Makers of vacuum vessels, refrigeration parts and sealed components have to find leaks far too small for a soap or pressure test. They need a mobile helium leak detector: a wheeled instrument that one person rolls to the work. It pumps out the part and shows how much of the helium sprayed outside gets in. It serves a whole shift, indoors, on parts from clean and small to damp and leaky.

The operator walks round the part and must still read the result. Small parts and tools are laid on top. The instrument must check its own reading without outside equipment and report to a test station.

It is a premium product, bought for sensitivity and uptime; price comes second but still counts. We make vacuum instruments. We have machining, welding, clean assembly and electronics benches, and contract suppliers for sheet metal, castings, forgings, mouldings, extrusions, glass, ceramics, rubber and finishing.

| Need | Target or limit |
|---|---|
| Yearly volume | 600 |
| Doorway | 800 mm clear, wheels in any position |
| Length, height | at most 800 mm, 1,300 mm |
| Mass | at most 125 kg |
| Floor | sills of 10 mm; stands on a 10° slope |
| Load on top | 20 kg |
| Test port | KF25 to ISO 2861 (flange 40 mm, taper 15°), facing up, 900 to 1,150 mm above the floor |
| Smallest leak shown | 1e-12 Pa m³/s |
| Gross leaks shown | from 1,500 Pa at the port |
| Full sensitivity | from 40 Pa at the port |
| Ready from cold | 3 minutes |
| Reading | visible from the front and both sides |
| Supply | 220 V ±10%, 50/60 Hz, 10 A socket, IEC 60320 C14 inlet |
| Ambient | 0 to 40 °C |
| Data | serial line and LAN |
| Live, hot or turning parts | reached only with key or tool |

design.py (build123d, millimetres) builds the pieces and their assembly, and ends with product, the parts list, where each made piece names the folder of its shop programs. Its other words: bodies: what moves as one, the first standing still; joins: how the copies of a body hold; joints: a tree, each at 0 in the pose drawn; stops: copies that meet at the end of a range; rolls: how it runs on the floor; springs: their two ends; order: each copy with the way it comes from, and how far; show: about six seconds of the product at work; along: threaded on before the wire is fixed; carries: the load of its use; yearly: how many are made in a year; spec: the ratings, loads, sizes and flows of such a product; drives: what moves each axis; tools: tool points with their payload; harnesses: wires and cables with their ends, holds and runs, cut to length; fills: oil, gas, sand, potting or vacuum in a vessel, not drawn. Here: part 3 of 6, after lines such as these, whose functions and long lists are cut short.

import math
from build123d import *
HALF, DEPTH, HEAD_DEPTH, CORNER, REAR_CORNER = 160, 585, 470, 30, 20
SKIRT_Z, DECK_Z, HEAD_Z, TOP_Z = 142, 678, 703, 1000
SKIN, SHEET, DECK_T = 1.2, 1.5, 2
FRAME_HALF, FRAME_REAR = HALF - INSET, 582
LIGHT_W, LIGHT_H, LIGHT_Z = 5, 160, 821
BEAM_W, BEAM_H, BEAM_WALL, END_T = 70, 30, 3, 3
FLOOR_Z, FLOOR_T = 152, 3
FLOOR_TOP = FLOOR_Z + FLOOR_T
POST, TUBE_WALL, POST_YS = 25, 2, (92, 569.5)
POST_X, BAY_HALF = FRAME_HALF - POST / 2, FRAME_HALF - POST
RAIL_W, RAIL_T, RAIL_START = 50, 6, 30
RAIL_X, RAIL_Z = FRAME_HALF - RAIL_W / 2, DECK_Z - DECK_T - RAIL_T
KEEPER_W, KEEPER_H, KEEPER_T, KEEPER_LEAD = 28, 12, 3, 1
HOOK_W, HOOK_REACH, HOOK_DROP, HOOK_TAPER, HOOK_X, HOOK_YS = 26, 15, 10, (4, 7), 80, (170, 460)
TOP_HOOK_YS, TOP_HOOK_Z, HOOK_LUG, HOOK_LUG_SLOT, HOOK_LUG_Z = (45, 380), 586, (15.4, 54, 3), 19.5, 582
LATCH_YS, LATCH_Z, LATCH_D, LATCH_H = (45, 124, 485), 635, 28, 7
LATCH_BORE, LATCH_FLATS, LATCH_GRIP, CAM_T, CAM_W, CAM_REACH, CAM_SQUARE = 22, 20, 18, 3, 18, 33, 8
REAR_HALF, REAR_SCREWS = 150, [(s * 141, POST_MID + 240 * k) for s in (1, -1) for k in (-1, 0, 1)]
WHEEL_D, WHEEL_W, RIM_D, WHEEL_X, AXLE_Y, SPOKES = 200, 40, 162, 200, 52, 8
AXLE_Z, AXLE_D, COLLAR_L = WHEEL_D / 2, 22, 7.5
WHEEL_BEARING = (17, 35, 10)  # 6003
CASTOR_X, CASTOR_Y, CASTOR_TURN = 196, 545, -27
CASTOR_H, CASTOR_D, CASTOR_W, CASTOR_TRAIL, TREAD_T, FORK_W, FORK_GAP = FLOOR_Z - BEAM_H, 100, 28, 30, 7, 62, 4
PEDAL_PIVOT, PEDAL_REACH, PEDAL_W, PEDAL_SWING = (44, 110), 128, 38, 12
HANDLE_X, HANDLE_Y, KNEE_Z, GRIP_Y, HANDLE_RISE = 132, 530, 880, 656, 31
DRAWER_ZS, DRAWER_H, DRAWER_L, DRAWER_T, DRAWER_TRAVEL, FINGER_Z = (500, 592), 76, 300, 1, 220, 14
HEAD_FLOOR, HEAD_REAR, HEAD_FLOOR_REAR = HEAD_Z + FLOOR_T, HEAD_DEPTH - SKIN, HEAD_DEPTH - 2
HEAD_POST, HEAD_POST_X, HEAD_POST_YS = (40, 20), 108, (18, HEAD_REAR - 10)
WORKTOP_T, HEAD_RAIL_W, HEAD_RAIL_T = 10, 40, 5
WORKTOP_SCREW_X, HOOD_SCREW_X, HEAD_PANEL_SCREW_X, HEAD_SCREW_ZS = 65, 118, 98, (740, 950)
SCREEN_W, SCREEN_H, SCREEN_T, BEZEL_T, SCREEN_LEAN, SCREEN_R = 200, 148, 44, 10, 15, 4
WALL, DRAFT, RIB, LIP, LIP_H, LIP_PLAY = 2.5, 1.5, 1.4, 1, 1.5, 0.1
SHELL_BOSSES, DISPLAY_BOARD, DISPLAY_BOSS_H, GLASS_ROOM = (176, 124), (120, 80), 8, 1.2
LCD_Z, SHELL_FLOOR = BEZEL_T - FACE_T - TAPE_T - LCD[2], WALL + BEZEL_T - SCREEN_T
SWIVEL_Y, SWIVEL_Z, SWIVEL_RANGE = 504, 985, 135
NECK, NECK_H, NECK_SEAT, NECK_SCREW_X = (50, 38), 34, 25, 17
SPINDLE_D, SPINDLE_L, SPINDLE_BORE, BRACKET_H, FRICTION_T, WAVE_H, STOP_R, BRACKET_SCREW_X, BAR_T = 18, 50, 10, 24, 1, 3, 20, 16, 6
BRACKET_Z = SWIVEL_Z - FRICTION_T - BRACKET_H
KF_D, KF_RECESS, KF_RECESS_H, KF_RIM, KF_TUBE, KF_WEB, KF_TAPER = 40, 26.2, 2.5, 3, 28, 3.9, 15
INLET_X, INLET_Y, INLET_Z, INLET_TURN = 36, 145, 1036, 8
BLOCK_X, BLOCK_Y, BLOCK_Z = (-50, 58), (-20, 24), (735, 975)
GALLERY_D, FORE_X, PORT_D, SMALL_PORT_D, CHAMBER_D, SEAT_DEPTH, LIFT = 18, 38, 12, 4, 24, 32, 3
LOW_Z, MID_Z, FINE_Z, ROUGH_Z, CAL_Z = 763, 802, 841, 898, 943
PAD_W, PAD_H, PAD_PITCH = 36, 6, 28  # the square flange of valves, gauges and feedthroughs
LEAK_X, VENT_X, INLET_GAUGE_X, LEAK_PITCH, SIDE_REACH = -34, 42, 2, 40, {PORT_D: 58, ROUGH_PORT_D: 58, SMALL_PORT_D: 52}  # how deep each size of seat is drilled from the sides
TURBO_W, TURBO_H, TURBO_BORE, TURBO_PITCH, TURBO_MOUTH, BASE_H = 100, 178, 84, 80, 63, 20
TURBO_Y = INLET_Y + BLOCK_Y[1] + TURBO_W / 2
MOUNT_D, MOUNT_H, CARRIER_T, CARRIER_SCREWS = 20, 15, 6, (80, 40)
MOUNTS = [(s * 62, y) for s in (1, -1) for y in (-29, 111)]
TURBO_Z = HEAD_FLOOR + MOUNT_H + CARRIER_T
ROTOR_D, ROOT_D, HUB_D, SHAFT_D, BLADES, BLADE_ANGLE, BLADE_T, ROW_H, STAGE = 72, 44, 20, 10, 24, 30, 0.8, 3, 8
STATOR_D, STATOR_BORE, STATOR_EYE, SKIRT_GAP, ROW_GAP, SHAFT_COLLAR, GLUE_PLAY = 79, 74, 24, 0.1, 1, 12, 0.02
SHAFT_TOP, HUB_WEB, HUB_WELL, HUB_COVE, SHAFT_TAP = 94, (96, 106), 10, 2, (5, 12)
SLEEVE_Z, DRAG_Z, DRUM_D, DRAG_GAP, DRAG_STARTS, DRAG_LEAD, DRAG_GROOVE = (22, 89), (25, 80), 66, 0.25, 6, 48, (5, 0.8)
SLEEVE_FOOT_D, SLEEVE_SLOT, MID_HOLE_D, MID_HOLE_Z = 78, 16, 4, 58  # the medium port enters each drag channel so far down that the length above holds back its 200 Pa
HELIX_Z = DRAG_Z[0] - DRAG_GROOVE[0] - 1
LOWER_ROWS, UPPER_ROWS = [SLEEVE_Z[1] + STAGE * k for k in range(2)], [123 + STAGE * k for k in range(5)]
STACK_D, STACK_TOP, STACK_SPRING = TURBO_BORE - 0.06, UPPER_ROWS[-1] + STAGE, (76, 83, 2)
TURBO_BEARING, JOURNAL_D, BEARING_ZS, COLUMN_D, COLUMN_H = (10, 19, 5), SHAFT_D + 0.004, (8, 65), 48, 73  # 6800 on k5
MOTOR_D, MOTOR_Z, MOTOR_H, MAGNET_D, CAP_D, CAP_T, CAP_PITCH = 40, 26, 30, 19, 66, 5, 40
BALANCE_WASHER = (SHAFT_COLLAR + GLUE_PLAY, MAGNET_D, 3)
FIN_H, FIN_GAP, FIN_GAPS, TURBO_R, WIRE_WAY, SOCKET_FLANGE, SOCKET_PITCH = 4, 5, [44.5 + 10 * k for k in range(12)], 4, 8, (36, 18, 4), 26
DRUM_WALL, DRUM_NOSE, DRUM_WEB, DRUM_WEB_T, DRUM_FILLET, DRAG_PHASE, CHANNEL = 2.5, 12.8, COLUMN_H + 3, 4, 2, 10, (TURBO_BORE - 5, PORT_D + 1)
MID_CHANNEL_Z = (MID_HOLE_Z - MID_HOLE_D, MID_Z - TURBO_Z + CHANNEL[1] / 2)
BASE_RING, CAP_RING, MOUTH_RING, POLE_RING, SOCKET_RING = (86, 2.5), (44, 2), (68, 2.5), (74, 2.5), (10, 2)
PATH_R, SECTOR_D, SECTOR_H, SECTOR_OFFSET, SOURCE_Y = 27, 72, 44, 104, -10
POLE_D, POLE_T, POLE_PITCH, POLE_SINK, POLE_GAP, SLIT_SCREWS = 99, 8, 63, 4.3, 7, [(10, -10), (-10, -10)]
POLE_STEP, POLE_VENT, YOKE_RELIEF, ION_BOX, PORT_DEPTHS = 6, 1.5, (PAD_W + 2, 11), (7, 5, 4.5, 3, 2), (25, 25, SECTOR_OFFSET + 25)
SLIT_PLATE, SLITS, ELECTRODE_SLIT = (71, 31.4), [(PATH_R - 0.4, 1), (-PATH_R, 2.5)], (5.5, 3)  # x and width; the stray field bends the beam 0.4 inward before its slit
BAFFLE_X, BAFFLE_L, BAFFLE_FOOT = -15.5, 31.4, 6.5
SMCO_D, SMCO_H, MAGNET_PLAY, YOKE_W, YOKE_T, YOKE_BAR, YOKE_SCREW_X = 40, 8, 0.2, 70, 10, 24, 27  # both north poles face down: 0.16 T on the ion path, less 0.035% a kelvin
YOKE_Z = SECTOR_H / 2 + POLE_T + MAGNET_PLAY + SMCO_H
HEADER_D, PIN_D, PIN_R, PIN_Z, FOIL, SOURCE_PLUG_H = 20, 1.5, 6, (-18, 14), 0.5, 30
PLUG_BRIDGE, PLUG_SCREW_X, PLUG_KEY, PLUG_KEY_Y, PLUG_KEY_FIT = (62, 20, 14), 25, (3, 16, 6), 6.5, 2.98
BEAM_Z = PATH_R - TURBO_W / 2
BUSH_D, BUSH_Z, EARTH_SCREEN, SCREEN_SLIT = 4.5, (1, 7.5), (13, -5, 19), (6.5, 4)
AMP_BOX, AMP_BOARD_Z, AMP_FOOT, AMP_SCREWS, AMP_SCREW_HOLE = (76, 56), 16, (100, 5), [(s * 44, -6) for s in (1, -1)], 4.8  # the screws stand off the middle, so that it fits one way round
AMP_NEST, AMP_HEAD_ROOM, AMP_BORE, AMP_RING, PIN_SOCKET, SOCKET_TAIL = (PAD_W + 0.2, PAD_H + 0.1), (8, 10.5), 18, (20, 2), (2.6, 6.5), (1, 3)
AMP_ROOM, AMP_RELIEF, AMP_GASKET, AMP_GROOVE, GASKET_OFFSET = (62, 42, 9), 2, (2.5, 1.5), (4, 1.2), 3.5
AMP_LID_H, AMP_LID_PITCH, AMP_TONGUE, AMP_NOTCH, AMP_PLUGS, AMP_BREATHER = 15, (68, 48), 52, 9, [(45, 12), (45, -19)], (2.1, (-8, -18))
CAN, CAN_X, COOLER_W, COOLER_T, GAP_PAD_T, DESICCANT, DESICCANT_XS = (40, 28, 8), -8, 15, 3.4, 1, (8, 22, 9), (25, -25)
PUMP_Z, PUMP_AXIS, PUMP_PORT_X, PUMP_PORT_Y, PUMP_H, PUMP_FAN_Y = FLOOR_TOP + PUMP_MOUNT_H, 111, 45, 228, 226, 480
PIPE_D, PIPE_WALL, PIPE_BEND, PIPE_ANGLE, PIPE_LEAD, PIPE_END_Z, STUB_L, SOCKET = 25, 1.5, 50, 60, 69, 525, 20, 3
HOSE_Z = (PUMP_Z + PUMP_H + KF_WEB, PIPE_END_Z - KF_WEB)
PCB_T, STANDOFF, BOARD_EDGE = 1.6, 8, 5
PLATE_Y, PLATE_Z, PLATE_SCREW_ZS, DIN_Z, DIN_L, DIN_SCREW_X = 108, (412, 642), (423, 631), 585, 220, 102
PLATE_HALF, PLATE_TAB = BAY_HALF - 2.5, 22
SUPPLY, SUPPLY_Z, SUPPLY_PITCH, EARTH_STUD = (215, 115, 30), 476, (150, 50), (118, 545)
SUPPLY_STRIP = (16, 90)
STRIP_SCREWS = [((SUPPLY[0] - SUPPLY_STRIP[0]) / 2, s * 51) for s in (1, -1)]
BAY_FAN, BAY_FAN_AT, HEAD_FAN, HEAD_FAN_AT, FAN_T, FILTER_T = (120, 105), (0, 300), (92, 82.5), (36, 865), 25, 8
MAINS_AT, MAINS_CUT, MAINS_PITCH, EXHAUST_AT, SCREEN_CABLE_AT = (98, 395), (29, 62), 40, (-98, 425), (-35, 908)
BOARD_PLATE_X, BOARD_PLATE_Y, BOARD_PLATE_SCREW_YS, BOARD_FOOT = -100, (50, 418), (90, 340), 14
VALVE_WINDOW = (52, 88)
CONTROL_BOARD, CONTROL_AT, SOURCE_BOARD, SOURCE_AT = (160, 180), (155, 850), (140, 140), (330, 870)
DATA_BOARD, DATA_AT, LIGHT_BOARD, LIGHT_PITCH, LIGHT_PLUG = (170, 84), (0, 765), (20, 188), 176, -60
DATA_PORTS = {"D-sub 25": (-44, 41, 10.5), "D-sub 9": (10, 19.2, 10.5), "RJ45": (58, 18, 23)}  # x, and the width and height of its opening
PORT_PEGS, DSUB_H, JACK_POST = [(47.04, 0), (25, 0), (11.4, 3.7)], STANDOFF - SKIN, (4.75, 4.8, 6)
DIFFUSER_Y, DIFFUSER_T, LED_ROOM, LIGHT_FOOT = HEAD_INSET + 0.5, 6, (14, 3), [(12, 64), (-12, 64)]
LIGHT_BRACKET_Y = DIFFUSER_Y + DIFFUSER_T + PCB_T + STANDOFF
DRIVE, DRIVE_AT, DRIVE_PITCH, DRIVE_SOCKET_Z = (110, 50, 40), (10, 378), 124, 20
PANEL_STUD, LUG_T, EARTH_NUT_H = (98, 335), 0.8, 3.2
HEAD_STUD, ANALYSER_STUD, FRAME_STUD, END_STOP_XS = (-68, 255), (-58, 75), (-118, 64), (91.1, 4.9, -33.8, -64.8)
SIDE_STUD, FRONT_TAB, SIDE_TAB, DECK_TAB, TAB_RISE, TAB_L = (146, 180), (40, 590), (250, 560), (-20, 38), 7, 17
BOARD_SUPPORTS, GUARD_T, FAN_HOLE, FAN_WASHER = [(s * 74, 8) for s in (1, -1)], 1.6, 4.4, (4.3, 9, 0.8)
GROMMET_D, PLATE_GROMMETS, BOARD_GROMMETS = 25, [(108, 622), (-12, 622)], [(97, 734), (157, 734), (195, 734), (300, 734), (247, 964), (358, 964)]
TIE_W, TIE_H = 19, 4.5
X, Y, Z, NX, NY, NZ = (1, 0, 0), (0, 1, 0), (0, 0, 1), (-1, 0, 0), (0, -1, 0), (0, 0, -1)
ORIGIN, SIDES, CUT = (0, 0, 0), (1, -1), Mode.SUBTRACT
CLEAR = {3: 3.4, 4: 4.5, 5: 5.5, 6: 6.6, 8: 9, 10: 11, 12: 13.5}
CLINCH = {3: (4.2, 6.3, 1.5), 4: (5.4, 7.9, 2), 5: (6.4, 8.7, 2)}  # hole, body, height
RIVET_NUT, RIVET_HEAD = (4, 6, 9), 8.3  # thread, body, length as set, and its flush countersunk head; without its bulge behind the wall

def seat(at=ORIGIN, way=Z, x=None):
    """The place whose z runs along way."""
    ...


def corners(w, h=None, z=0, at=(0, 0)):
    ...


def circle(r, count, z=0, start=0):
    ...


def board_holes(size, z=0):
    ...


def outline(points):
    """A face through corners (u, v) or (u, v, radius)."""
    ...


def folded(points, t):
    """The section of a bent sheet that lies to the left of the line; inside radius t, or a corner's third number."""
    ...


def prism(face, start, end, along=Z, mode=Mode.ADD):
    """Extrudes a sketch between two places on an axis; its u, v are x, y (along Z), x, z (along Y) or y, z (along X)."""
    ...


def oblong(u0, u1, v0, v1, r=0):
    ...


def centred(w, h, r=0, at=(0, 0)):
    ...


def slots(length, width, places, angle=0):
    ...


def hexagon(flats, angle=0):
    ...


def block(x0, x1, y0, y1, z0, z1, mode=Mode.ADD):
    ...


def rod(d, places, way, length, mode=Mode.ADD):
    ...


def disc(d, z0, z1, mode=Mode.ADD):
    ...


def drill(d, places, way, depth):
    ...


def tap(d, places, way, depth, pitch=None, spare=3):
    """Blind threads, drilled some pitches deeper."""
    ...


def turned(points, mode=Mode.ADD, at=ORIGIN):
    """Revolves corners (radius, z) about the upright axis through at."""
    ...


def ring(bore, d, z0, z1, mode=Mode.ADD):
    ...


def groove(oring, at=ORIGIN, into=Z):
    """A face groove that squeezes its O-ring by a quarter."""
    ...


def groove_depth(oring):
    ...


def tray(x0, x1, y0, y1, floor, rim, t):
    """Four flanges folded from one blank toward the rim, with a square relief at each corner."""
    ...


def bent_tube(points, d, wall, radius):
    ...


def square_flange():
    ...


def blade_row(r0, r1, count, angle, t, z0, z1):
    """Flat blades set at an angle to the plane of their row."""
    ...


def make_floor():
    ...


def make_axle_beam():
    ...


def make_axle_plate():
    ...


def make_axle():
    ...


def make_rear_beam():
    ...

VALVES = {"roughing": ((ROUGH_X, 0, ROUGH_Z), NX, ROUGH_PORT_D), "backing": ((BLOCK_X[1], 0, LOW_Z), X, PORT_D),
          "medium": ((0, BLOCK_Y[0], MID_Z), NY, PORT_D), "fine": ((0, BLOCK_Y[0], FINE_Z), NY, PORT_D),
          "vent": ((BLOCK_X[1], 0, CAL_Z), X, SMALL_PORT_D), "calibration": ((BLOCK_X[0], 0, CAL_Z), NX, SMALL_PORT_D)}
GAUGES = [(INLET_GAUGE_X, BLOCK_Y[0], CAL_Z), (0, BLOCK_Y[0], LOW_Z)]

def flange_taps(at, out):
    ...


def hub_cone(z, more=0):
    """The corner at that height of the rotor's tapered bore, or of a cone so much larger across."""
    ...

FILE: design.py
def rotor_rows():
    """The lower and the upper face of each row of blades."""
    return [(z + ROW_H + ROW_GAP, z + STAGE - ROW_GAP) for z in LOWER_ROWS + UPPER_ROWS]


def rotor_gaps():
    """The lower and the upper side of the groove under each row."""
    return list(zip([DRUM_WEB + DRUM_WEB_T] + [z1 for _, z1 in rotor_rows()], [z0 for z0, _ in rotor_rows()]))


def make_turbo_rotor(bladed=True):
    """Drag drum and seven rows of blades from one billet."""
    r, nose, web, top = DRUM_D / 2, BEARING_ZS[1] + TURBO_BEARING[2], DRUM_WEB, rotor_rows()[-1][1]
    rim, cove = (ROOT_D if bladed else ROTOR_D) / 2, HUB_COVE
    rows = [corner for z0, z1 in rotor_rows() for corner in ((HUB_D / 2, z0, cove), (rim, z0), (rim, z1), (HUB_D / 2, z1, cove))][:-1]
    with BuildPart() as row:
        blade_row(ROOT_D / 2 - 1, ROTOR_D / 2 + 1, BLADES, BLADE_ANGLE, BLADE_T, 0, ROW_H)
        ring(ROTOR_D, ROTOR_D + 6, 0, ROW_H, CUT)
    with BuildPart() as p:
        turned([(0, nose), (DRUM_NOSE / 2, nose), (DRUM_NOSE / 2, web, DRUM_FILLET), (r - DRUM_WALL, web, DRUM_FILLET), (r - DRUM_WALL, DRAG_Z[0]), (r, DRAG_Z[0]),
                (r, web + DRUM_WEB_T), (HUB_D / 2, web + DRUM_WEB_T, cove), *rows, (0, top)])
        turned([(0, nose), hub_cone(nose), hub_cone(HUB_WEB[0]), (0, HUB_WEB[0])], CUT)
        disc(CLEAR[SHAFT_TAP[0]], *HUB_WEB, CUT)
        disc(HUB_WELL, HUB_WEB[1], top, CUT)
        if bladed:
            with Locations(*[(0, 0, z0) for z0, _ in rotor_rows()]):
                add(row.part)
    return p.part


def port_channel(z):
    ring(CHANNEL[0], TURBO_BORE, z - CHANNEL[1] / 2, z + CHANNEL[1] / 2, CUT)


def port_ring(z):
    """A channel round the outside and four holes, so that a port is open at any angle."""
    port_channel(z)
    drill(PORT_D, [(0, -TURBO_BORE / 2, z)], Y, TURBO_BORE)
    drill(PORT_D, [(-TURBO_BORE / 2, 0, z)], X, TURBO_BORE)


def mid_holes():
    """Where the medium port's holes start: each over the middle of a drag channel."""
    turn = 360 * (MID_HOLE_Z - HELIX_Z - DRAG_GROOVE[0] / 2) / DRAG_LEAD
    return circle(CHANNEL[0] / 2, DRAG_STARTS, MID_HOLE_Z, DRAG_PHASE - turn)


def make_drag_sleeve(grooved=True):  # its 55 mm of channels hold back 2100 Pa across the cold gap, and more at speed, when the drum has grown 0.07
    r, (width, depth), (z0, z1) = DRUM_D / 2 + DRAG_GAP, DRAG_GROOVE, DRAG_Z
    with BuildPart() as p:
        ring(2 * r, STACK_D, *SLEEVE_Z)
        disc(STATOR_BORE, SLEEVE_Z[0], z0, CUT)
        disc(STATOR_BORE, z1, SLEEVE_Z[1], CUT)
        ring(SLEEVE_FOOT_D, TURBO_BORE, SLEEVE_Z[0], LOW_Z - TURBO_Z + CHANNEL[1] / 2, CUT)  # the gas leaves under the lands, and rises here to the outlet
        ring(CHANNEL[0], TURBO_BORE, *MID_CHANNEL_Z, CUT)  # leads the medium port down to its holes
        if grooved:
            path = Wire([Edge.make_helix(DRAG_LEAD, z1 + 1 - HELIX_Z, r, center=(0, 0, HELIX_Z), lefthand=True)])
            channel = sweep(Plane.XZ * oblong(r - 1, r + depth, HELIX_Z, HELIX_Z + width), path, is_frenet=True, mode=Mode.PRIVATE)
            for k in range(DRAG_STARTS):
                add(channel.rotate(Axis.Z, 360 * k / DRAG_STARTS + DRAG_PHASE), mode=CUT)
            for size in ((TURBO_BORE, SLEEVE_SLOT), (SLEEVE_SLOT, TURBO_BORE)):
                prism(centred(*size), SLEEVE_Z[0], z0, mode=CUT)
            for x, y, z in mid_holes():
                drill(MID_HOLE_D, [(x, y, z)], Vector(-x, -y).normalized(), CHANNEL[0] / 2 - r)
    return p.part


def make_stator_half(bladed=True, stock=0):
    with BuildPart() as p:
        ring(STATOR_EYE, STATOR_D - 0.1, -stock, ROW_H + stock)
        if bladed:
            ring(ROOT_D, STATOR_BORE, 0, ROW_H, CUT)
            blade_row(ROOT_D / 2 - 1, STATOR_BORE / 2 + 1, BLADES, -BLADE_ANGLE, BLADE_T, 0, ROW_H)
        block(-STATOR_D, STATOR_D, -STATOR_D, 0.15, -stock, ROW_H + stock, CUT)
    return p.part


def spacer_ring(height):
    """It bears on its stator; the skirt only centres the halves."""
    ring(STATOR_BORE, STACK_D, SKIRT_GAP, height)
    disc(STATOR_D, 0, ROW_H, CUT)


def make_stator_spacer():
    with BuildPart() as p:
        spacer_ring(STAGE)
    return p.part


def make_port_spacer():
    with BuildPart() as p:
        spacer_ring(UPPER_ROWS[0] - LOWER_ROWS[-1])
        port_ring(FINE_Z - TURBO_Z - LOWER_ROWS[-1])
    return p.part


def make_balance_washer():  # one at each end of the motor's magnet: the spindle is trimmed on them in two planes
    return make_ring(*BALANCE_WASHER)


def make_motor_socket():
    with BuildPart() as p:
        prism(centred(*SOCKET_FLANGE[:2], 4), 0, SOCKET_FLANGE[2])
        disc(12, 0, 16)
        disc(8.5, 8, 16, CUT)
        groove(SOCKET_RING)
        drill(CLEAR[3], [(s * SOCKET_PITCH / 2, 0) for s in SIDES], Z, SOCKET_FLANGE[2])
    return p.part


def make_analyser_plate():
    with BuildPart() as p:
        prism(oblong(-74, 74, -46, 123, 12), 0, CARRIER_T)
        disc(CAP_D + 2, 0, CARRIER_T, CUT)
        drill(CLEAR[5], corners(*CARRIER_SCREWS) + MOUNTS, Z, CARRIER_T)
        drill(4, [ANALYSER_STUD], Z, CARRIER_T)
    return p.part


# ======== Spectrometer

SECTOR_PORTS = [((TURBO_W / 2, SOURCE_Y, 0), X), ((-TURBO_W / 2, SOURCE_Y, 0), NX), ((0, TURBO_W / 2, 0), Y)]  # source, collector, cover
PINS = [ORIGIN] + circle(PIN_R, 6)
COLLECTOR_PINS = [PINS[k] for k in (0, 1, 2, 6)]  # collector, suppressor, and two at earth


def make_spectrometer_chamber():
    w, h = TURBO_W / 2, SECTOR_H / 2
    with BuildPart() as p:
        prism(oblong(-w, w, 1 - SECTOR_OFFSET - w, w, 4), -h, h)
        disc(SECTOR_D, -h, h, CUT)
        drill(TURBO_MOUTH, [(0, -SECTOR_OFFSET, -h)], Z, SECTOR_H - 8)
        for (at, out), depth in zip(SECTOR_PORTS, PORT_DEPTHS):
            drill(CHAMBER_D, [at], -Vector(out), depth)
            flange_taps(at, out)
        for s in SIDES:
            tap(4, corners(POLE_PITCH, z=s * h), (0, 0, -s), 9.5)
        drill(CLEAR[5], corners(TURBO_PITCH, z=-h, at=(0, -SECTOR_OFFSET)), Z, SECTOR_H)
        tap(5, [(s * YOKE_SCREW_X, w, 0) for s in SIDES], NY, 12)
        tap(4, [(-w, SOURCE_Y + x, -y) for x, y in AMP_SCREWS], X, 8)
        tap(3, [(w, SOURCE_Y + s * PLUG_SCREW_X, 0) for s in SIDES], NX, 8)
        drill(PLUG_KEY_FIT, [(w, SOURCE_Y + PLUG_SCREW_X, PLUG_KEY_Y)], NX, PLUG_KEY[2])
        drill(PLUG_KEY[0] - 0.2, [(w, SOURCE_Y + PLUG_SCREW_X, PLUG_KEY_Y)], NX, PLUG_KEY[2] + 1)
    return p.part


def make_pole():
    """A halved, truncated cone on a flange; in the even gap the ions come to a focus after 180 degrees."""
    h, r = SECTOR_H / 2, SECTOR_D / 2 - 0.05
    with BuildPart() as p:
        turned([(0, -POLE_GAP / 2), (SECTOR_D / 2 - 1, -POLE_GAP / 2), (r, POLE_STEP - h), (r, -h), (POLE_D / 2, -h), (POLE_D / 2, -h - POLE_T), (0, -h - POLE_T)])
        block(-SECTOR_D, SECTOR_D, -SECTOR_D, 0, POLE_STEP - h, 0, CUT)
        groove(POLE_RING, (0, 0, -h), NZ)
        drill(CLEAR[4], corners(POLE_PITCH, z=-h), NZ, POLE_T)
        drill(7.5, corners(POLE_PITCH, z=-h - POLE_T), Z, POLE_SINK)
        tap(3, [(x, 0, z) for x, z in SLIT_SCREWS], Y, 6.5)
        drill(POLE_VENT, [(x, 7.2, z) for x, z in SLIT_SCREWS], Z, h)
    return p.part


def make_slit_plate():
    with BuildPart() as p:
        prism(centred(*SLIT_PLATE, 1), -FOIL, 0, Y)
        for x, width in SLITS:
            prism(slots(5 + width, width, [(x, 0)], 90), -FOIL, 0, Y, CUT)
        prism(slots(24, 6, [(0, 0)]), -FOIL, 0, Y, CUT)  # pumps the pole gap
        drill(CLEAR[3], [(x, 0, z) for x, z in SLIT_SCREWS], NY, FOIL)
    return p.part


def make_baffle():  # walls the collector off from the source: ions reach it through the exit slit alone
    with BuildPart() as p:
        prism(folded([(0, -BAFFLE_L), (0, 0), (-BAFFLE_FOOT, 0)], FOIL), -SLIT_PLATE[1] / 2, SLIT_PLATE[1] / 2)
    return p.part


def make_yoke_plate():
    with BuildPart() as p:
        disc(YOKE_W, 0, YOKE_T)
        block(-YOKE_W / 2, YOKE_W / 2, 0, TURBO_W / 2 + YOKE_BAR, 0, YOKE_T)
        drill(CLEAR[5], [(s * YOKE_SCREW_X, (TURBO_W + YOKE_BAR) / 2) for s in SIDES], Z, YOKE_T)
    return p.part


def make_yoke_bar():
    with BuildPart() as p:
        block(-YOKE_W / 2, YOKE_W / 2, 0, YOKE_BAR, -YOKE_Z, YOKE_Z)
        block(-YOKE_RELIEF[0] / 2, YOKE_RELIEF[0] / 2, 0, YOKE_RELIEF[1], -YOKE_Z, YOKE_Z, CUT)
        drill(CLEAR[5], [(s * YOKE_SCREW_X, 0, 0) for s in SIDES], Y, YOKE_BAR)
        for up in SIDES:
            tap(5, [(s * YOKE_SCREW_X, YOKE_BAR / 2, up * YOKE_Z) for s in SIDES], (0, 0, -up), 11)
    return p.part


def make_port_cover():
    with BuildPart() as p:
        square_flange()
    return p.part


def make_feedthrough_flange():
    with BuildPart() as p:
        square_flange()
        disc(HEADER_D - 1, 0, PAD_H, CUT)
        disc(HEADER_D, 1, PAD_H, CUT)
    return p.part


def make_feedthrough_header():
    with BuildPart() as p:
        disc(HEADER_D - 0.1, 1, PAD_H)
        drill(PIN_D + 0.1, PINS, Z, PAD_H)
    return p.part


def make_collector_flange():  # earthed metal lies between the two bushes, so that the suppressor's voltage can't leak to the collector
    with BuildPart() as p:
        square_flange()
        drill(BUSH_D - 0.5, COLLECTOR_PINS[:2], Z, PAD_H)
        drill(BUSH_D + 0.1, [(x, y, BUSH_Z[0]) for x, y, _ in COLLECTOR_PINS[:2]], Z, PAD_H)
        drill(PIN_D + 0.1, COLLECTOR_PINS[2:], Z, PAD_H)
    return p.part


def make_collector_bush():
    with BuildPart() as p:
        ring(PIN_D + 0.1, BUSH_D, *BUSH_Z)
    return p.part


def make_feedthrough_pin():
    with BuildPart() as p:
        disc(PIN_D, *PIN_Z)
    return p.part


def make_ion_box():  # open toward the repeller, which pushes the ions out through the hole opposite
    d, bore, depth, ions, electrons = ION_BOX
    with BuildPart() as p:
        disc(d, BEAM_Z - 4, PIN_Z[0])
        revolve(Pos(-d / 2, 0, BEAM_Z) * outline([(0, 0), (depth + 0.3 * bore, 0), (depth, bore / 2), (0, bore / 2)]), Axis((0, 0, BEAM_Z), X), mode=CUT)
        drill(ions, [(-d, 0, BEAM_Z)], X, 2 * d)
        drill(electrons, [(0, -d, BEAM_Z)], Y, 2 * d)
    return p.part


def electrode():
    prism(outline([(-1.5, 10), (-1.5, 5), (-4, 4), (-4, -5), (4, -5), (4, 4), (1.5, 5), (1.5, 10)]), 0, FOIL, X)


def make_plain_electrode():
    with BuildPart() as p:
        electrode()
    return p.part


def make_slit_electrode():  # two on one pin, at the ion box's voltage, are the suppressor: it turns back ions that have lost an eighth of their energy
    with BuildPart() as p:
        electrode()
        prism(centred(*ELECTRODE_SLIT, 0.5), 0, FOIL, X, CUT)
    return p.part


def make_collector_screen():  # at earth, it keeps the suppressor's field off the collector
    width, foot, top = EARTH_SCREEN
    with BuildPart() as p:
        prism(oblong(-width / 2, width / 2, foot, top, 1), 0, FOIL, X)
        prism(centred(*SCREEN_SLIT, 0.5), 0, FOIL, X, CUT)
    return p.part


def make_filament():
    drop = BEAM_Z - PIN_Z[0]
    with BuildPart() as p:
        bent_tube([(PIN_R / 2, 0, 0), (PIN_R / 2, 0, drop), (-PIN_R / 2, 0, drop), (-PIN_R / 2, 0, 0)], 0.4, 0, 1)
    return p.part


def amplifier_room(wider=0):
    """The outline of the sealed room, or a line so far outside it."""
    w, h, r = AMP_ROOM
    return centred(w + 2 * wider, h + 2 * wider, r + wider)


def gasket_band(width):
    return amplifier_room(GASKET_OFFSET + width / 2) - amplifier_room(GASKET_OFFSET - width / 2)


def make_amplifier_box():
    """Box, board and lid are one sealed module. It nests on the collector's flange, which leads its sockets onto the pins."""
    (length, foot), (nest, deep), floor = AMP_FOOT, AMP_NEST, AMP_BOARD_Z - AMP_RELIEF
    with BuildPart() as p:
        prism(centred(length, AMP_BOX[1], 4), 0, foot)
        prism(centred(*AMP_BOX, 4), foot, AMP_BOARD_Z)
        prism(centred(nest, nest, 4), 0, deep, mode=CUT)
        drill(AMP_HEAD_ROOM[0], corners(PAD_PITCH), Z, AMP_HEAD_ROOM[1])
        groove(AMP_RING, (0, 0, deep))
        disc(AMP_BORE, 0, AMP_BOARD_Z, CUT)
        prism(amplifier_room(), floor, AMP_BOARD_Z, mode=CUT)
        for x in DESICCANT_XS:
            prism(centred(DESICCANT[0] + 1, DESICCANT[1] + 1, 3.5, (x, 0)), floor - DESICCANT[2], floor, mode=CUT)
        prism(gasket_band(AMP_GROOVE[0]), AMP_BOARD_Z - AMP_GROOVE[1], AMP_BOARD_Z, mode=CUT)
        drill(AMP_SCREW_HOLE, AMP_SCREWS, Z, foot)
        tap(3, corners(*AMP_LID_PITCH, AMP_BOARD_Z), NZ, 10)
    return p.part


def make_amplifier_lid():
    with BuildPart() as p:
        prism(centred(*AMP_BOX, 4), 0, AMP_LID_H)
        prism(amplifier_room(), 0, CAN[2] + COOLER_T + GAP_PAD_T, mode=CUT)
        prism(gasket_band(AMP_GROOVE[0]), 0, AMP_GROOVE[1], mode=CUT)
        drill(CLEAR[3], corners(*AMP_LID_PITCH), Z, AMP_LID_H)
    return p.part


def make_amplifier_gasket():  # the board squeezes it by a fifth
    with BuildPart() as p:
        prism(gasket_band(AMP_GASKET[0]), 0, AMP_GASKET[1])
    return p.part


def make_desiccant():  # keeps the dew point in the module far under the cooled can
    with BuildPart() as p:
        prism(centred(*DESICCANT[:2], 3), 0, DESICCANT[2])
    return p.part


def make_pin_socket():
    (d, length), (tail, reach) = PIN_SOCKET, SOCKET_TAIL
    with BuildPart() as p:
        turned([(0, reach), (tail / 2, reach), (tail / 2, 0), (d / 2, 0), (d / 2, -length), (d / 2 - 0.15, -length), (PIN_D / 2, 0.7 - length), (PIN_D / 2, -1), (0, -1)])
    return p.part


def make_shield_can():
    w, h, deep = CAN
    with BuildPart() as p:
        tray(-w / 2, w / 2, -h / 2, h / 2, deep, 0, FOIL)
    return p.part


def make_cooler():
    with BuildPart() as p:
        prism(centred(COOLER_W, COOLER_W), 0, COOLER_T)
    return p.part


def make_gap_pad():
    with BuildPart() as p:
        prism(centred(COOLER_W, COOLER_W), 0, GAP_PAD_T)
    return p.part

def make_amplifier_board():  # its tongue carries both plugs outside the seals
    (w, h), (x, y) = AMP_BOX, AMP_SCREWS[0]
    with BuildPart() as p:
        prism(oblong(-w / 2, AMP_TONGUE, -h / 2, h / 2, 4), 0, PCB_T)
        prism(oblong(x - AMP_NOTCH / 2, AMP_TONGUE + AMP_NOTCH, y - AMP_NOTCH / 2, y + AMP_NOTCH / 2, 4), 0, PCB_T, mode=CUT)  # passes the module's screw
        drill(3.2, corners(*AMP_LID_PITCH), Z, PCB_T)
        drill(SOCKET_TAIL[0] + 0.2, COLLECTOR_PINS, Z, PCB_T)
        drill(AMP_BREATHER[0], [AMP_BREATHER[1]], Z, PCB_T)  # joins the room under the lid to the desiccant
    return p.part


# ======== Electrics

def bare_board(size):
    with BuildPart(mode=Mode.PRIVATE) as p:
        prism(centred(*size, 2), 0, PCB_T)
        drill(3.2, board_holes(size), Z, PCB_T)
    return p.part


def make_control_board():
    return bare_board(CONTROL_BOARD)


def make_source_board():
    return bare_board(SOURCE_BOARD)


def make_data_board():
    with BuildPart() as p:
        add(bare_board(DATA_BOARD))
        for (x, _, _), (pitch, y) in zip(DATA_PORTS.values(), PORT_PEGS):
            drill(3.2, [(s * pitch / 2 - x, y) for s in SIDES], Z, PCB_T)
    return p.part


def make_display_board():
    return bare_board(DISPLAY_BOARD)


def make_light_board():
    with BuildPart() as p:
        prism(centred(*LIGHT_BOARD, 2), 0, PCB_T)
        drill(3.2, [(0, s * LIGHT_PITCH / 2) for s in SIDES], Z, PCB_T)
    return p.part


def make_board_plate():
    high, flange = TOP_Z - WORKTOP_T - HEAD_FLOOR, BOARD_FOOT + 8
    with BuildPart() as p:
        prism(folded([(-flange, high - SHEET), (-SHEET, high - SHEET), (-SHEET, 0), (flange, 0)], SHEET), *BOARD_PLATE_Y, Y)
        drill(4.2, [(0, at[0] + y, at[1] + z - HEAD_FLOOR) for size, at in ((CONTROL_BOARD, CONTROL_AT), (SOURCE_BOARD, SOURCE_AT)) for y, z, _ in board_holes(size)], NX, SHEET)
        drill(GROMMET_D, [(0, y, z - HEAD_FLOOR) for y, z in BOARD_GROMMETS], NX, SHEET)
        prism(centred(*VALVE_WINDOW, 5, (INLET_Y, (ROUGH_Z + CAL_Z) / 2 - HEAD_FLOOR)), -SHEET, 0, X, CUT)  # roughing and calibration valve come out here, once the control board is off
        drill(CLEAR[4], [(s * BOARD_FOOT, y) for s in SIDES for y in BOARD_PLATE_SCREW_YS], Z, high)
    return p.part


def make_electrics_plate():
    """It passes between the posts with play, and four tabs lie on their fronts; the vane pump comes out under it."""
    lip, reach = POST_YS[0] - POST / 2 - PLATE_Y, PLATE_HALF + PLATE_TAB
    with BuildPart() as p:
        prism(folded([(reach, lip), (PLATE_HALF, lip), (PLATE_HALF, SHEET), (-PLATE_HALF, SHEET), (-PLATE_HALF, lip), (-reach, lip)], SHEET), *PLATE_Z)
        block(-reach, reach, lip - SHEET, lip + 2 * SHEET, PLATE_Z[0] + PLATE_TAB, PLATE_Z[1] - PLATE_TAB, CUT)
        prism(slots(CLEAR[4] + 2, CLEAR[4], [(s * POST_X, z) for s in SIDES for z in PLATE_SCREW_ZS]), lip - SHEET, lip, Y, CUT)
        drill(CLEAR[4], [(x, 0, SUPPLY_Z + z) for x, z, _ in corners(*SUPPLY_PITCH)], Y, SHEET)
        drill(CLINCH[4][0], [(s * DIN_SCREW_X, 0, DIN_Z) for s in SIDES], Y, SHEET)
        drill(4, [(EARTH_STUD[0], 0, EARTH_STUD[1])], Y, SHEET)
        drill(GROMMET_D, [(x, 0, z) for x, z in PLATE_GROMMETS], Y, SHEET)
    return p.part


def make_din_rail():  # EN 60715, 35 x 7.5
    with BuildPart() as p:
        prism(folded([(-17.5, 6.5), (-13.5, 6.5, 0.5), (-13.5, 0, 0.5), (13.5, 0, 0.5), (13.5, 6.5, 0.5), (17.5, 6.5)], 1), -DIN_L / 2, DIN_L / 2, X)
        drill(CLEAR[4], [(s * DIN_SCREW_X, 0) for s in SIDES], Z, 1)
    return p.part


def make_rail_unit(width, high, shoulder, deep, poles):
    """A breaker, contactor or terminal block whose foot clips behind the rail's lips."""
    half = [(high / 2, 4), (high / 2, shoulder), (high / 4, shoulder), (high / 4, deep)]
    with BuildPart() as p:
        prism(outline(half + [(-u, v) for u, v in half[::-1]]), -width / 2, width / 2, X)
        block(-width, width, -17.55, 17.55, 6.45, 7.5, CUT)
        block(-width, width, -16.9, 16.9, 4, 7.5, CUT)
        drill(4, [(width * ((k + 0.5) / poles - 0.5), s * 3 * high / 8, shoulder) for k in range(poles) for s in SIDES], NZ, 5)
    return p.part


def make_power_supply():
    w, h, deep = SUPPLY
    with BuildPart() as p:
        prism(centred(w, h, 1), 0, deep)
        block(w / 2 - SUPPLY_STRIP[0], w / 2, -SUPPLY_STRIP[1] / 2, SUPPLY_STRIP[1] / 2, 16, deep, CUT)  # terminal strip
        prism(slots(70, 4, [(-80 + 10 * k, 0) for k in range(16)], 90), deep - 1, deep, mode=CUT)
        drill(4, corners(*SUPPLY_PITCH), Z, 6)
        drill(3, [(*at, deep) for at in STRIP_SCREWS], NZ, 6)
    return p.part


def make_terminal_cover():  # keeps fingers off the supply's mains terminals
    (w, h, deep), strip = SUPPLY, SUPPLY_STRIP[0]
    with BuildPart() as p:
        block(w / 2 - strip, w / 2 + SHEET, -h / 2, h / 2, deep, deep + SHEET)
        block(w / 2, w / 2 + SHEET, -h / 2, h / 2, deep - 7, deep)
        drill(CLEAR[3], [(*at, deep) for at in STRIP_SCREWS], Z, SHEET)
    return p.part


def make_dsub(pitch):  # IEC 60807-3
    with BuildPart() as p:
        prism(centred(pitch + 6, 12.5, 1), 0, DSUB_H)
        prism(outline([(s * (pitch / 2 - inset), y, 2.5) for s, inset, y in ((-1, 5.4, -4), (1, 5.4, -4), (1, 4, 4), (-1, 4, 4))]), DSUB_H, DSUB_H + 6)
        drill(3, [(s * pitch / 2, 0, DSUB_H) for s in SIDES], NZ, 6)
    return p.part


def make_jack_post():
    flats, high, stud = JACK_POST
    with BuildPart() as p:
        prism(hexagon(flats), 0, high)
        disc(3, -stud, 0)
        disc(2.8, 0.8, high, CUT)
    return p.part


def make_mains_inlet():  # IEC 60320 C14
    with BuildPart() as p:
        prism(centred(MAINS_PITCH + 10, MAINS_CUT[1] + 6, 4), 0, 3)
        prism(centred(MAINS_CUT[0] - 0.6, MAINS_CUT[1] - 0.6, 2), -45, 0)
        prism(outline([(-12.2, -28), (12.2, -28), (12.2, -17), (7, -11.7), (-7, -11.7), (-12.2, -17)]), -14, 3, mode=CUT)
        for x, y in ((-7, -22), (7, -22), (0, -18)):
            prism(centred(2, 4, at=(x, y)), -14, 0)
        block(-11, 11, -7, 4, 3, 4)  # fuse drawer
        prism(outline([(10, 3), (10, 4), (19, 5), (28, 8), (28, 3)]), -9, 9, X)  # switch
        drill(CLEAR[3], [(s * MAINS_PITCH / 2, 0) for s in SIDES], Z, 3)
    return p.part


def make_pump_drive():
    w, h, deep = DRIVE
    with BuildPart() as p:
        prism(centred(DRIVE_PITCH + 12, h, 3), 0, 2)
        prism(centred(w, h, 2), 0, deep)
        prism(slots(h - 6, 4, [(8 * k, 0) for k in range(-6, 7)], 90), deep - 8, deep, mode=CUT)
        prism(centred(12, 12, at=(0, DRIVE_SOCKET_Z)), -w / 2 - 1, w / 2 + 1, X)  # sockets for supply and motor
        drill(CLEAR[4], [(s * DRIVE_PITCH / 2, 0) for s in SIDES], Z, 2)
    return p.part


def make_fan_frame(size, pitch):
    with BuildPart() as p:
        prism(centred(size, size, 5), 0, FAN_T)
        disc(size - 4, 0, FAN_T, CUT)
        disc(0.4 * size, 0, 3)
        for angle in (45, -45):
            prism(slots(size, 5, [(0, 0)], angle), 0, 3)
        turned([(0, 3), (4, 3), (4, 18), (6, 18), (6, 20), (0, 20)])
        drill(FAN_HOLE, corners(pitch), Z, FAN_T)
    return p.part


def make_fan_impeller(size):
    with BuildPart() as p:
        disc(0.4 * size, 3.2, FAN_T - 2)
        blade_row(0.14 * size, size / 2, 7, 42, 1.2, 6, FAN_T - 4)
        ring(size - 7, 2 * size, 0, FAN_T, CUT)
        disc(8.1, 0, FAN_T, CUT)
        disc(13, 17.9, FAN_T, CUT)
    return p.part


def make_fan_filter(size, pitch):
    with BuildPart() as p:
        prism(centred(size + 4, size + 4, 6), 0, FILTER_T)
        prism(slots(pitch - 14, 5, [(0, 8 * k) for k in range(-int(pitch // 16), int(pitch // 16) + 1)]), 0, FILTER_T, mode=CUT)
        drill(CLEAR[4], corners(pitch), Z, FILTER_T)
    return p.part


def make_fan_guard(size, pitch):
    with BuildPart() as p:
        for angle in (45, -45):
            prism(slots(pitch * math.sqrt(2), 2 * GUARD_T, [(0, 0)], angle), 0, GUARD_T)
        for d in range(size - 4, 16, -14):
            ring(d - 2 * GUARD_T, d, 0, GUARD_T)
        rod(9, corners(pitch), Z, GUARD_T)
        drill(CLEAR[4], corners(pitch), Z, GUARD_T)
    return p.part


def make_grommet(hole, t):
    r = hole / 2
    with BuildPart() as p:
        turned([(r - 3, -2), (r + 2, -2, 1), (r + 2, 0), (r, 0), (r, t), (r + 2, t), (r + 2, t + 2, 1), (r - 3, t + 2)])
    return p.part


def make_tie_mount():
    with BuildPart() as p:
        prism(centred(TIE_W, TIE_W, 2), 0, 2)
        prism(outline([(-7, 2), (7, 2), (4.5, TIE_H), (-4.5, TIE_H)]), -3, 3, Y)
        block(-2, 2, -3, 3, 2, TIE_H - 1, CUT)
    return p.part


def make_source_plug():  # its bridge straddles the flange; the key enters its leg before the pins enter their sockets
    length, width, high = PLUG_BRIDGE
    with BuildPart() as p:
        prism(centred(length, width, 3), 0, high)
        prism(centred(PAD_W + 2, width), 0, high - 3, mode=CUT)
        turned([(0, PAD_H), (11, PAD_H), (11, 22, 2), (5, 27), (5, SOURCE_PLUG_H), (0, SOURCE_PLUG_H)])
        drill(PIN_D, PINS, Z, PIN_Z[1] + 1)
        drill(CLEAR[3], [(s * PLUG_SCREW_X, 0) for s in SIDES] + [(PLUG_SCREW_X, PLUG_KEY_Y)], Z, high)
    return p.part


# ======== Standard parts

def shank(d, length):
    return [(0, -length), (0.4 * d, -length), (d / 2, 0.1 * d - length), (d / 2, 0)]


def make_cap_screw(d, length):  # ISO 4762
    head, key = {3: (5.5, 2.5), 4: (7, 3), 5: (8.5, 4), 6: (10, 5), 8: (13, 6), 10: (16, 8)}[d]
    with BuildPart() as p:
        turned(shank(d, length) + [(head / 2, 0), (head / 2, 0.9 * d), (head / 2 - 0.1 * d, d), (0, d)])
        prism(hexagon(key), 0.45 * d, d, mode=CUT)
    return p.part


def make_button_screw(d, length):  # ISO 7380
    head, high, key = {3: (5.7, 1.65, 2), 4: (7.6, 2.2, 2.5), 5: (9.5, 2.75, 3), 6: (10.5, 3.3, 4)}[d]
    with BuildPart() as p:
        turned(shank(d, length) + [(head / 2, 0), (head / 2, 0.2 * high), (0.38 * head, 0.72 * high, d / 2), (0.62 * key, high), (0, high)])
        prism(hexagon(key), 0.4 * high, high, mode=CUT)
    return p.part


def make_tapping_screw(length):  # ISO 7049, 2.9
    with BuildPart() as p:
        turned([(0, -length), (0.3, -length), (1.45, 2.3 - length), (1.45, 0), (2.75, 0), (2.75, 2.4, 1.2), (0, 2.4)])
        for angle in (0, 90):
            prism(slots(3, 0.7, [(0, 0)], angle), 1.1, 2.4, mode=CUT)
    return p.part


def make_nut(d, flats, high):
    with BuildPart() as p:
        prism(hexagon(flats), 0, high)
        disc(d, 0, high, CUT)
    return p.part


def make_lock_nut(d, flats, high, overall):  # ISO 7040 and ISO 10511
    with BuildPart() as p:
        prism(hexagon(flats), 0, high)
        turned([(0, high), (0.47 * flats, high), (0.47 * flats, overall, 1), (0, overall)])
        disc(d, 0, overall, CUT)
    return p.part


def make_clinch_nut(d):
    hole, body, high = CLINCH[d]
    with BuildPart() as p:
        turned([(d / 2, -0.9), (hole / 2, -0.9), (hole / 2, 0), (body / 2, 0), (body / 2, high), (d / 2, high)])
    return p.part


def make_rivet_nut():
    d, body, length = RIVET_NUT
    with BuildPart() as p:
        turned([(d / 2, 0), (RIVET_HEAD / 2, 0), (body / 2, (RIVET_HEAD - body) / 2), (body / 2, length), (d / 2, length)])
    return p.part


def make_ring(bore, d, high):
    with BuildPart() as p:
        ring(bore, d, 0, high)
    return p.part


def make_bearing_ring(size, outer):
    bore, d, width = size
    race, middle = bore + 0.32 * (d - bore), width / 2
    with BuildPart() as p:
        ring(*((race + 0.1, d) if outer else (bore, race)), 0, width)
        ring(race, race + 0.8 + 0.04 * outer, middle - 1 - 0.02 * outer, middle + 1 + 0.02 * outer, CUT if outer else Mode.ADD)  # the balls in their groove
    return p.part


def make_oring(bore, cord):
    with BuildPart() as p:
        Torus((bore + cord) / 2, cord / 2)
    return p.part


# ======== Places

def on(place, points, way=Z):
    return [place * seat((*p, 0)[:3], way) for p in points]


def each(places, points, way=Z):
    return [copy for place in places for copy in on(place, points, way)]


def in_groove(place, oring, z=0, into=1):
    return place * Pos(0, 0, z + into * groove_depth(oring) / 2)


FLIP = {1: Rot(0, 0, 0), -1: Rot(0, 180, 0)}
WHEELS = [seat((s * WHEEL_X, AXLE_Y, AXLE_Z), (s, 0, 0), (0, s, 0)) for s in SIDES]
WHEEL_BEARINGS = each(WHEELS, [(0, 0, -WHEEL_W / 2), (0, 0, WHEEL_W / 2 - WHEEL_BEARING[2])])
CASTOR_STEMS = [Pos(s * CASTOR_X, CASTOR_Y, CASTOR_H) for s in SIDES]
CASTORS = [Location((s * CASTOR_X, CASTOR_Y, 0), (0, 0, CASTOR_TURN)) for s in SIDES]
CASTOR_AXLES, PEDALS = each(CASTORS, [(0, CASTOR_TRAIL, CASTOR_D / 2)], X), each(CASTORS, [(0, *PEDAL_PIVOT)])
LATCH_LIST = [(s, y, way) for y, way in zip(LATCH_YS, (-1, 1, -1)) for s in SIDES]  # side, y, the way along y that the cam opens
LATCHES = [seat((s * HALF, y, LATCH_Z), (s, 0, 0), (0, s, 0)) for s, y, _ in LATCH_LIST]
KEEPERS = [Pos(s * (HALF - LATCH_GRIP + KEEPER_T / 2), y, RAIL_Z) for s, y, _ in LATCH_LIST]
HOOKS = [Location((s * HOOK_X, SKIN, FLOOR_TOP), (0, 0, 90)) for s in SIDES] + [Location((s * (HALF - SKIN), y, FLOOR_TOP), (0, 0, 90 + 90 * s)) for s in SIDES for y in HOOK_YS]
TOP_HOOKS = [Location((s * (HALF - SKIN), y, TOP_HOOK_Z), (0, 0, 90 + 90 * s)) for y in TOP_HOOK_YS for s in SIDES]
EARTH_TABS = [seat((FRONT_TAB[0], SKIN, FRONT_TAB[1]), Y, Z)] + [seat((s * (HALF - SKIN), *SIDE_TAB), (-s, 0, 0), Z) for s in SIDES] + [seat((*DECK_TAB, DECK_Z - DECK_T), NZ, NX)]
RIVET_NUTS = [*[seat((x, FRAME_REAR, z), NY) for x, z in REAR_SCREWS], *[seat((s * POST_X, POST_YS[0] - POST / 2, z), Y) for s in SIDES for z in PLATE_SCREW_ZS],
              *[seat((s * x, HEAD_REAR, z), NY) for s in SIDES for x in (HOOD_SCREW_X, HEAD_PANEL_SCREW_X) for z in HEAD_SCREW_ZS]]
SLIDES = [Pos(s * BAY_HALF, FRAME_REAR, z) * FLIP[-s] for z in DRAWER_ZS for s in SIDES]
HANDLE_FEET = [Pos(s * HANDLE_X, HANDLE_Y, DECK_Z) for s in SIDES]
SWIVEL = Pos(0, SWIVEL_Y, SWIVEL_Z)
UNDER_BRACKET = Pos(0, SWIVEL_Y, BRACKET_Z - FRICTION_T)
SCREEN = SWIVEL * Location((0, 0, NECK_H), (90 - SCREEN_LEAN, 0, 0)) * Pos(0, SCREEN_H / 2 - (NECK_SEAT - BEZEL_T) * math.tan(math.radians(DRAFT)), NECK_SEAT - BEZEL_T)
DISPLAY = SCREEN * Pos(0, 0, SHELL_FLOOR + DISPLAY_BOSS_H)
KF_JOINTS = [Location((INLET_X, INLET_Y, INLET_Z + KF_WEB / 2), (0, 0, INLET_TURN)), Pos(PUMP_PORT_X, PUMP_PORT_Y, PIPE_END_Z - KF_WEB / 2),
             *[Location((s * PUMP_PORT_X, PUMP_PORT_Y, HOSE_Z[0] - KF_WEB / 2), (0, 0, 90 - 90 * s)) for s in SIDES]]  # inlet, pipe, pump inlet, pump exhaust
BLOCK = Pos(INLET_X, INLET_Y)
VALVE_SEATS = [BLOCK * seat(at, out) for at, out, _ in VALVES.values()]
GAUGE_SEATS = on(BLOCK, GAUGES, NY)
FORE_SEAT = BLOCK * seat((FORE_X, 0, BLOCK_Z[0]), NZ)
LEAK_SEAT = BLOCK * seat((LEAK_X, BLOCK_Y[0], CAL_Z), NY)
TURBO = Pos(INLET_X, TURBO_Y, TURBO_Z)
ROWS = LOWER_ROWS + UPPER_ROWS
SECTOR = TURBO * Pos(0, SECTOR_OFFSET, TURBO_H + SECTOR_H / 2)
POLES = [SECTOR * FLIP[s] for s in SIDES]
SOURCE, COLLECTOR, PORT_COVER = (SECTOR * seat(at, out) for at, out in SECTOR_PORTS)
PADS = [*VALVE_SEATS, *GAUGE_SEATS, FORE_SEAT, SOURCE, COLLECTOR, PORT_COVER]
LIGHT = seat((0, DIFFUSER_Y + DIFFUSER_T, LIGHT_Z), NY)
CONTROL, SUPPLIER = (seat((BOARD_PLATE_X - STANDOFF, *at), NX, NY) for at in (CONTROL_AT, SOURCE_AT))
DATA = seat((DATA_AT[0], HEAD_DEPTH - STANDOFF, DATA_AT[1]), NY)
DSUBS = [seat((DATA_AT[0] + x, HEAD_DEPTH - STANDOFF, DATA_AT[1]), Y, NX) for x, _, _ in DATA_PORTS.values()]
BOARD_HOLES = on(CONTROL, board_holes(CONTROL_BOARD)) + on(SUPPLIER, board_holes(SOURCE_BOARD)) + on(DATA, board_holes(DATA_BOARD))
DIN, POWER = seat((0, PLATE_Y, DIN_Z), NY), seat((0, PLATE_Y, SUPPLY_Z), NY)
EARTHS = [seat((x, y, z), NY) for (x, z), y in ((EARTH_STUD, PLATE_Y), (PANEL_STUD, FRAME_REAR))] + [Pos(*HEAD_STUD, HEAD_FLOOR), TURBO * Pos(ANALYSER_STUD)]
EARTHS += [seat((s * x, y, RAIL_Z), NZ) for x, y in (FRAME_STUD, SIDE_STUD) for s in SIDES]
EARTH_SHEETS, EARTH_LUGS = [SHEET, SHEET, FLOOR_T, CARRIER_T] + [RAIL_T] * 4, [2, 2, 2, 1, 2, 1, 1, 1]
MAINS, EXHAUST = (seat((x, FRAME_REAR + SHEET, z), Y, NX) for x, z in (MAINS_AT, EXHAUST_AT))
BAY_FAN_SEAT, HEAD_FAN_SEAT = seat((BAY_FAN_AT[0], FRAME_REAR, BAY_FAN_AT[1]), NY), seat((HEAD_FAN_AT[0], HEAD_REAR, HEAD_FAN_AT[1]), NY)
BAY_FILTER, HEAD_FILTER = BAY_FAN_SEAT * seat((0, 0, -SHEET), NZ), HEAD_FAN_SEAT * seat((0, 0, -SKIN), NZ)
FAN_BACKS = on(BAY_FAN_SEAT, corners(BAY_FAN[1], z=FAN_T + GUARD_T)) + on(HEAD_FAN_SEAT, corners(HEAD_FAN[1], z=FAN_T))
DRIVE_SEAT, FILTER_SEAT = Pos(*DRIVE_AT, HEAD_FLOOR), Pos(-PUMP_PORT_X, PUMP_PORT_Y, HOSE_Z[0])
MOTOR_SOCKET, AMP_TOP = TURBO * seat((0, TURBO_W / 2, BASE_H / 2), Y), COLLECTOR * Pos(0, 0, AMP_BOARD_Z + PCB_T)
COOLER = AMP_TOP * Pos(CAN_X, 0, CAN[2])


def mounts(copy, out, level, frame=Pos(), **places):
    """Tie mounts on a face of that copy: the two other coordinates of each, and the way its bundle runs."""
    k = [abs(v) for v in out].index(1)
    return {name: (copy, frame * seat((*at[:k], level, *at[k:]), out, along)) for name, (*at, along) in places.items()}


TIES = {
    **mounts("Rear post-1", NY, POST_YS[1] - POST / 2, mains1=(147, 440, Z), mains2=(147, 530, Z), mains3=(147, 610, Z)),
    **mounts("Rear post-2", NY, POST_YS[1] - POST / 2, fan1=(-147, 440, Z), fan2=(-147, 530, Z), fan3=(-147, 610, Z)),
    **mounts("Top rail-1", NZ, RAIL_Z, mains4=(126, 470, Y), mains5=(126, 335, Y), mains6=(126, 200, Y)),
    **mounts("Top rail-2", NZ, RAIL_Z, fan4=(-126, 470, Y), fan5=(-126, 335, Y), fan6=(-126, 200, Y)),
    **mounts("Cross tube-1", NY, POST_YS[0] - POST / 2, feed1=(0, RAIL_Z - POST / 2, X), mains7=(96, RAIL_Z - POST / 2, X)),
    **mounts("Front post-1", NX, BAY_HALF, bay1=(POST_YS[0], 378, Y)),
    **mounts("Front post-2", X, -BAY_HALF, pump2=(POST_YS[0], 378, Y)),
    **mounts("Power supply-1", NY, PLATE_Y - SUPPLY[2], pump1=(-95, 450, Z)),
    **mounts("Electrics plate-1", Y, PLATE_Y + SHEET, bay2=(40, 440, X), bay3=(-50, 490, Z), fan7=(-95, 605, Z)),
    **mounts("Rear panel-1", NY, FRAME_REAR, fan8=(-90, 330, X)),
    **mounts("Head floor-1", Z, HEAD_FLOOR, earth1=(HEAD_STUD[0], 200, Y), valves3=(-10, 100, X), valves4=(55, 100, X), data2=(-65, 338, Y), data3=(0, 420, X),
             drive1=(-124, 180, Y), turbo1=(142, 336, Y)),
    **mounts("Head post-2", Y, HEAD_POST_YS[0] + HEAD_POST[1] / 2, light1=(-HEAD_POST_X, 880, Z), light2=(-HEAD_POST_X, 790, Z)),
    **mounts("Valve block-1", NY, INLET_Y + BLOCK_Y[0], valves5=(82, 770, Z)),
    **mounts("Valve block-1", X, INLET_X + BLOCK_X[1], valves6=(INLET_Y + 5, 833, Y)),
    **mounts("Yoke bar-1", Y, TURBO_W / 2 + YOKE_BAR, SECTOR, source1=(0, 20, X)),
    **mounts("Light bracket-1", Y, LIGHT_BRACKET_Y, gauges3=(0, 833, X)),
    **mounts("Board plate-1", NX, BOARD_PLATE_X - SHEET, head1=(62, 790, Z), head2=(62, 860, Z), drive2=(250, 745, Y), bus1=(247.5, 848, Z), data1=(275, 780, Z)),
    **mounts("Board plate-1", X, BOARD_PLATE_X, valves1=(215, 790, Z), valves2=(215, 880, Z), gauges1=(140, 785, Z), gauges2=(85, 833, Y), amplifier1=(385, 850, Z), amplifier2=(385, 800, Z),
             screen1=(305, 930, Y), screen2=(400, 908, Y), blower1=(290, 895, Y), blower2=(405, 880, Y)),
    **mounts("Screen shell-1", Z, SHELL_FLOOR, SCREEN, screen3=(-70, -20, Y)),
}


def copies(piece, places):
    return [place * piece for place in places]


if __name__ == "__main__":
    assembly = Compound(children=[
        Pos(0, 0, FLOOR_Z) * make_floor(),  # Floor-1
        Pos(0, AXLE_Y, FLOOR_Z - BEAM_W / 2) * make_axle_beam(),  # Axle beam-1
        *copies(make_axle_plate(), [Pos(s * (FRAME_HALF - END_T / 2), AXLE_Y, FLOOR_Z - BEAM_W / 2) for s in SIDES]),  # Axle plate
        seat((0, AXLE_Y, AXLE_Z), X) * make_axle(),  # Axle-1
        Pos(0, CASTOR_Y, FLOOR_Z - BEAM_H / 2) * make_rear_beam(),  # Rear beam-1
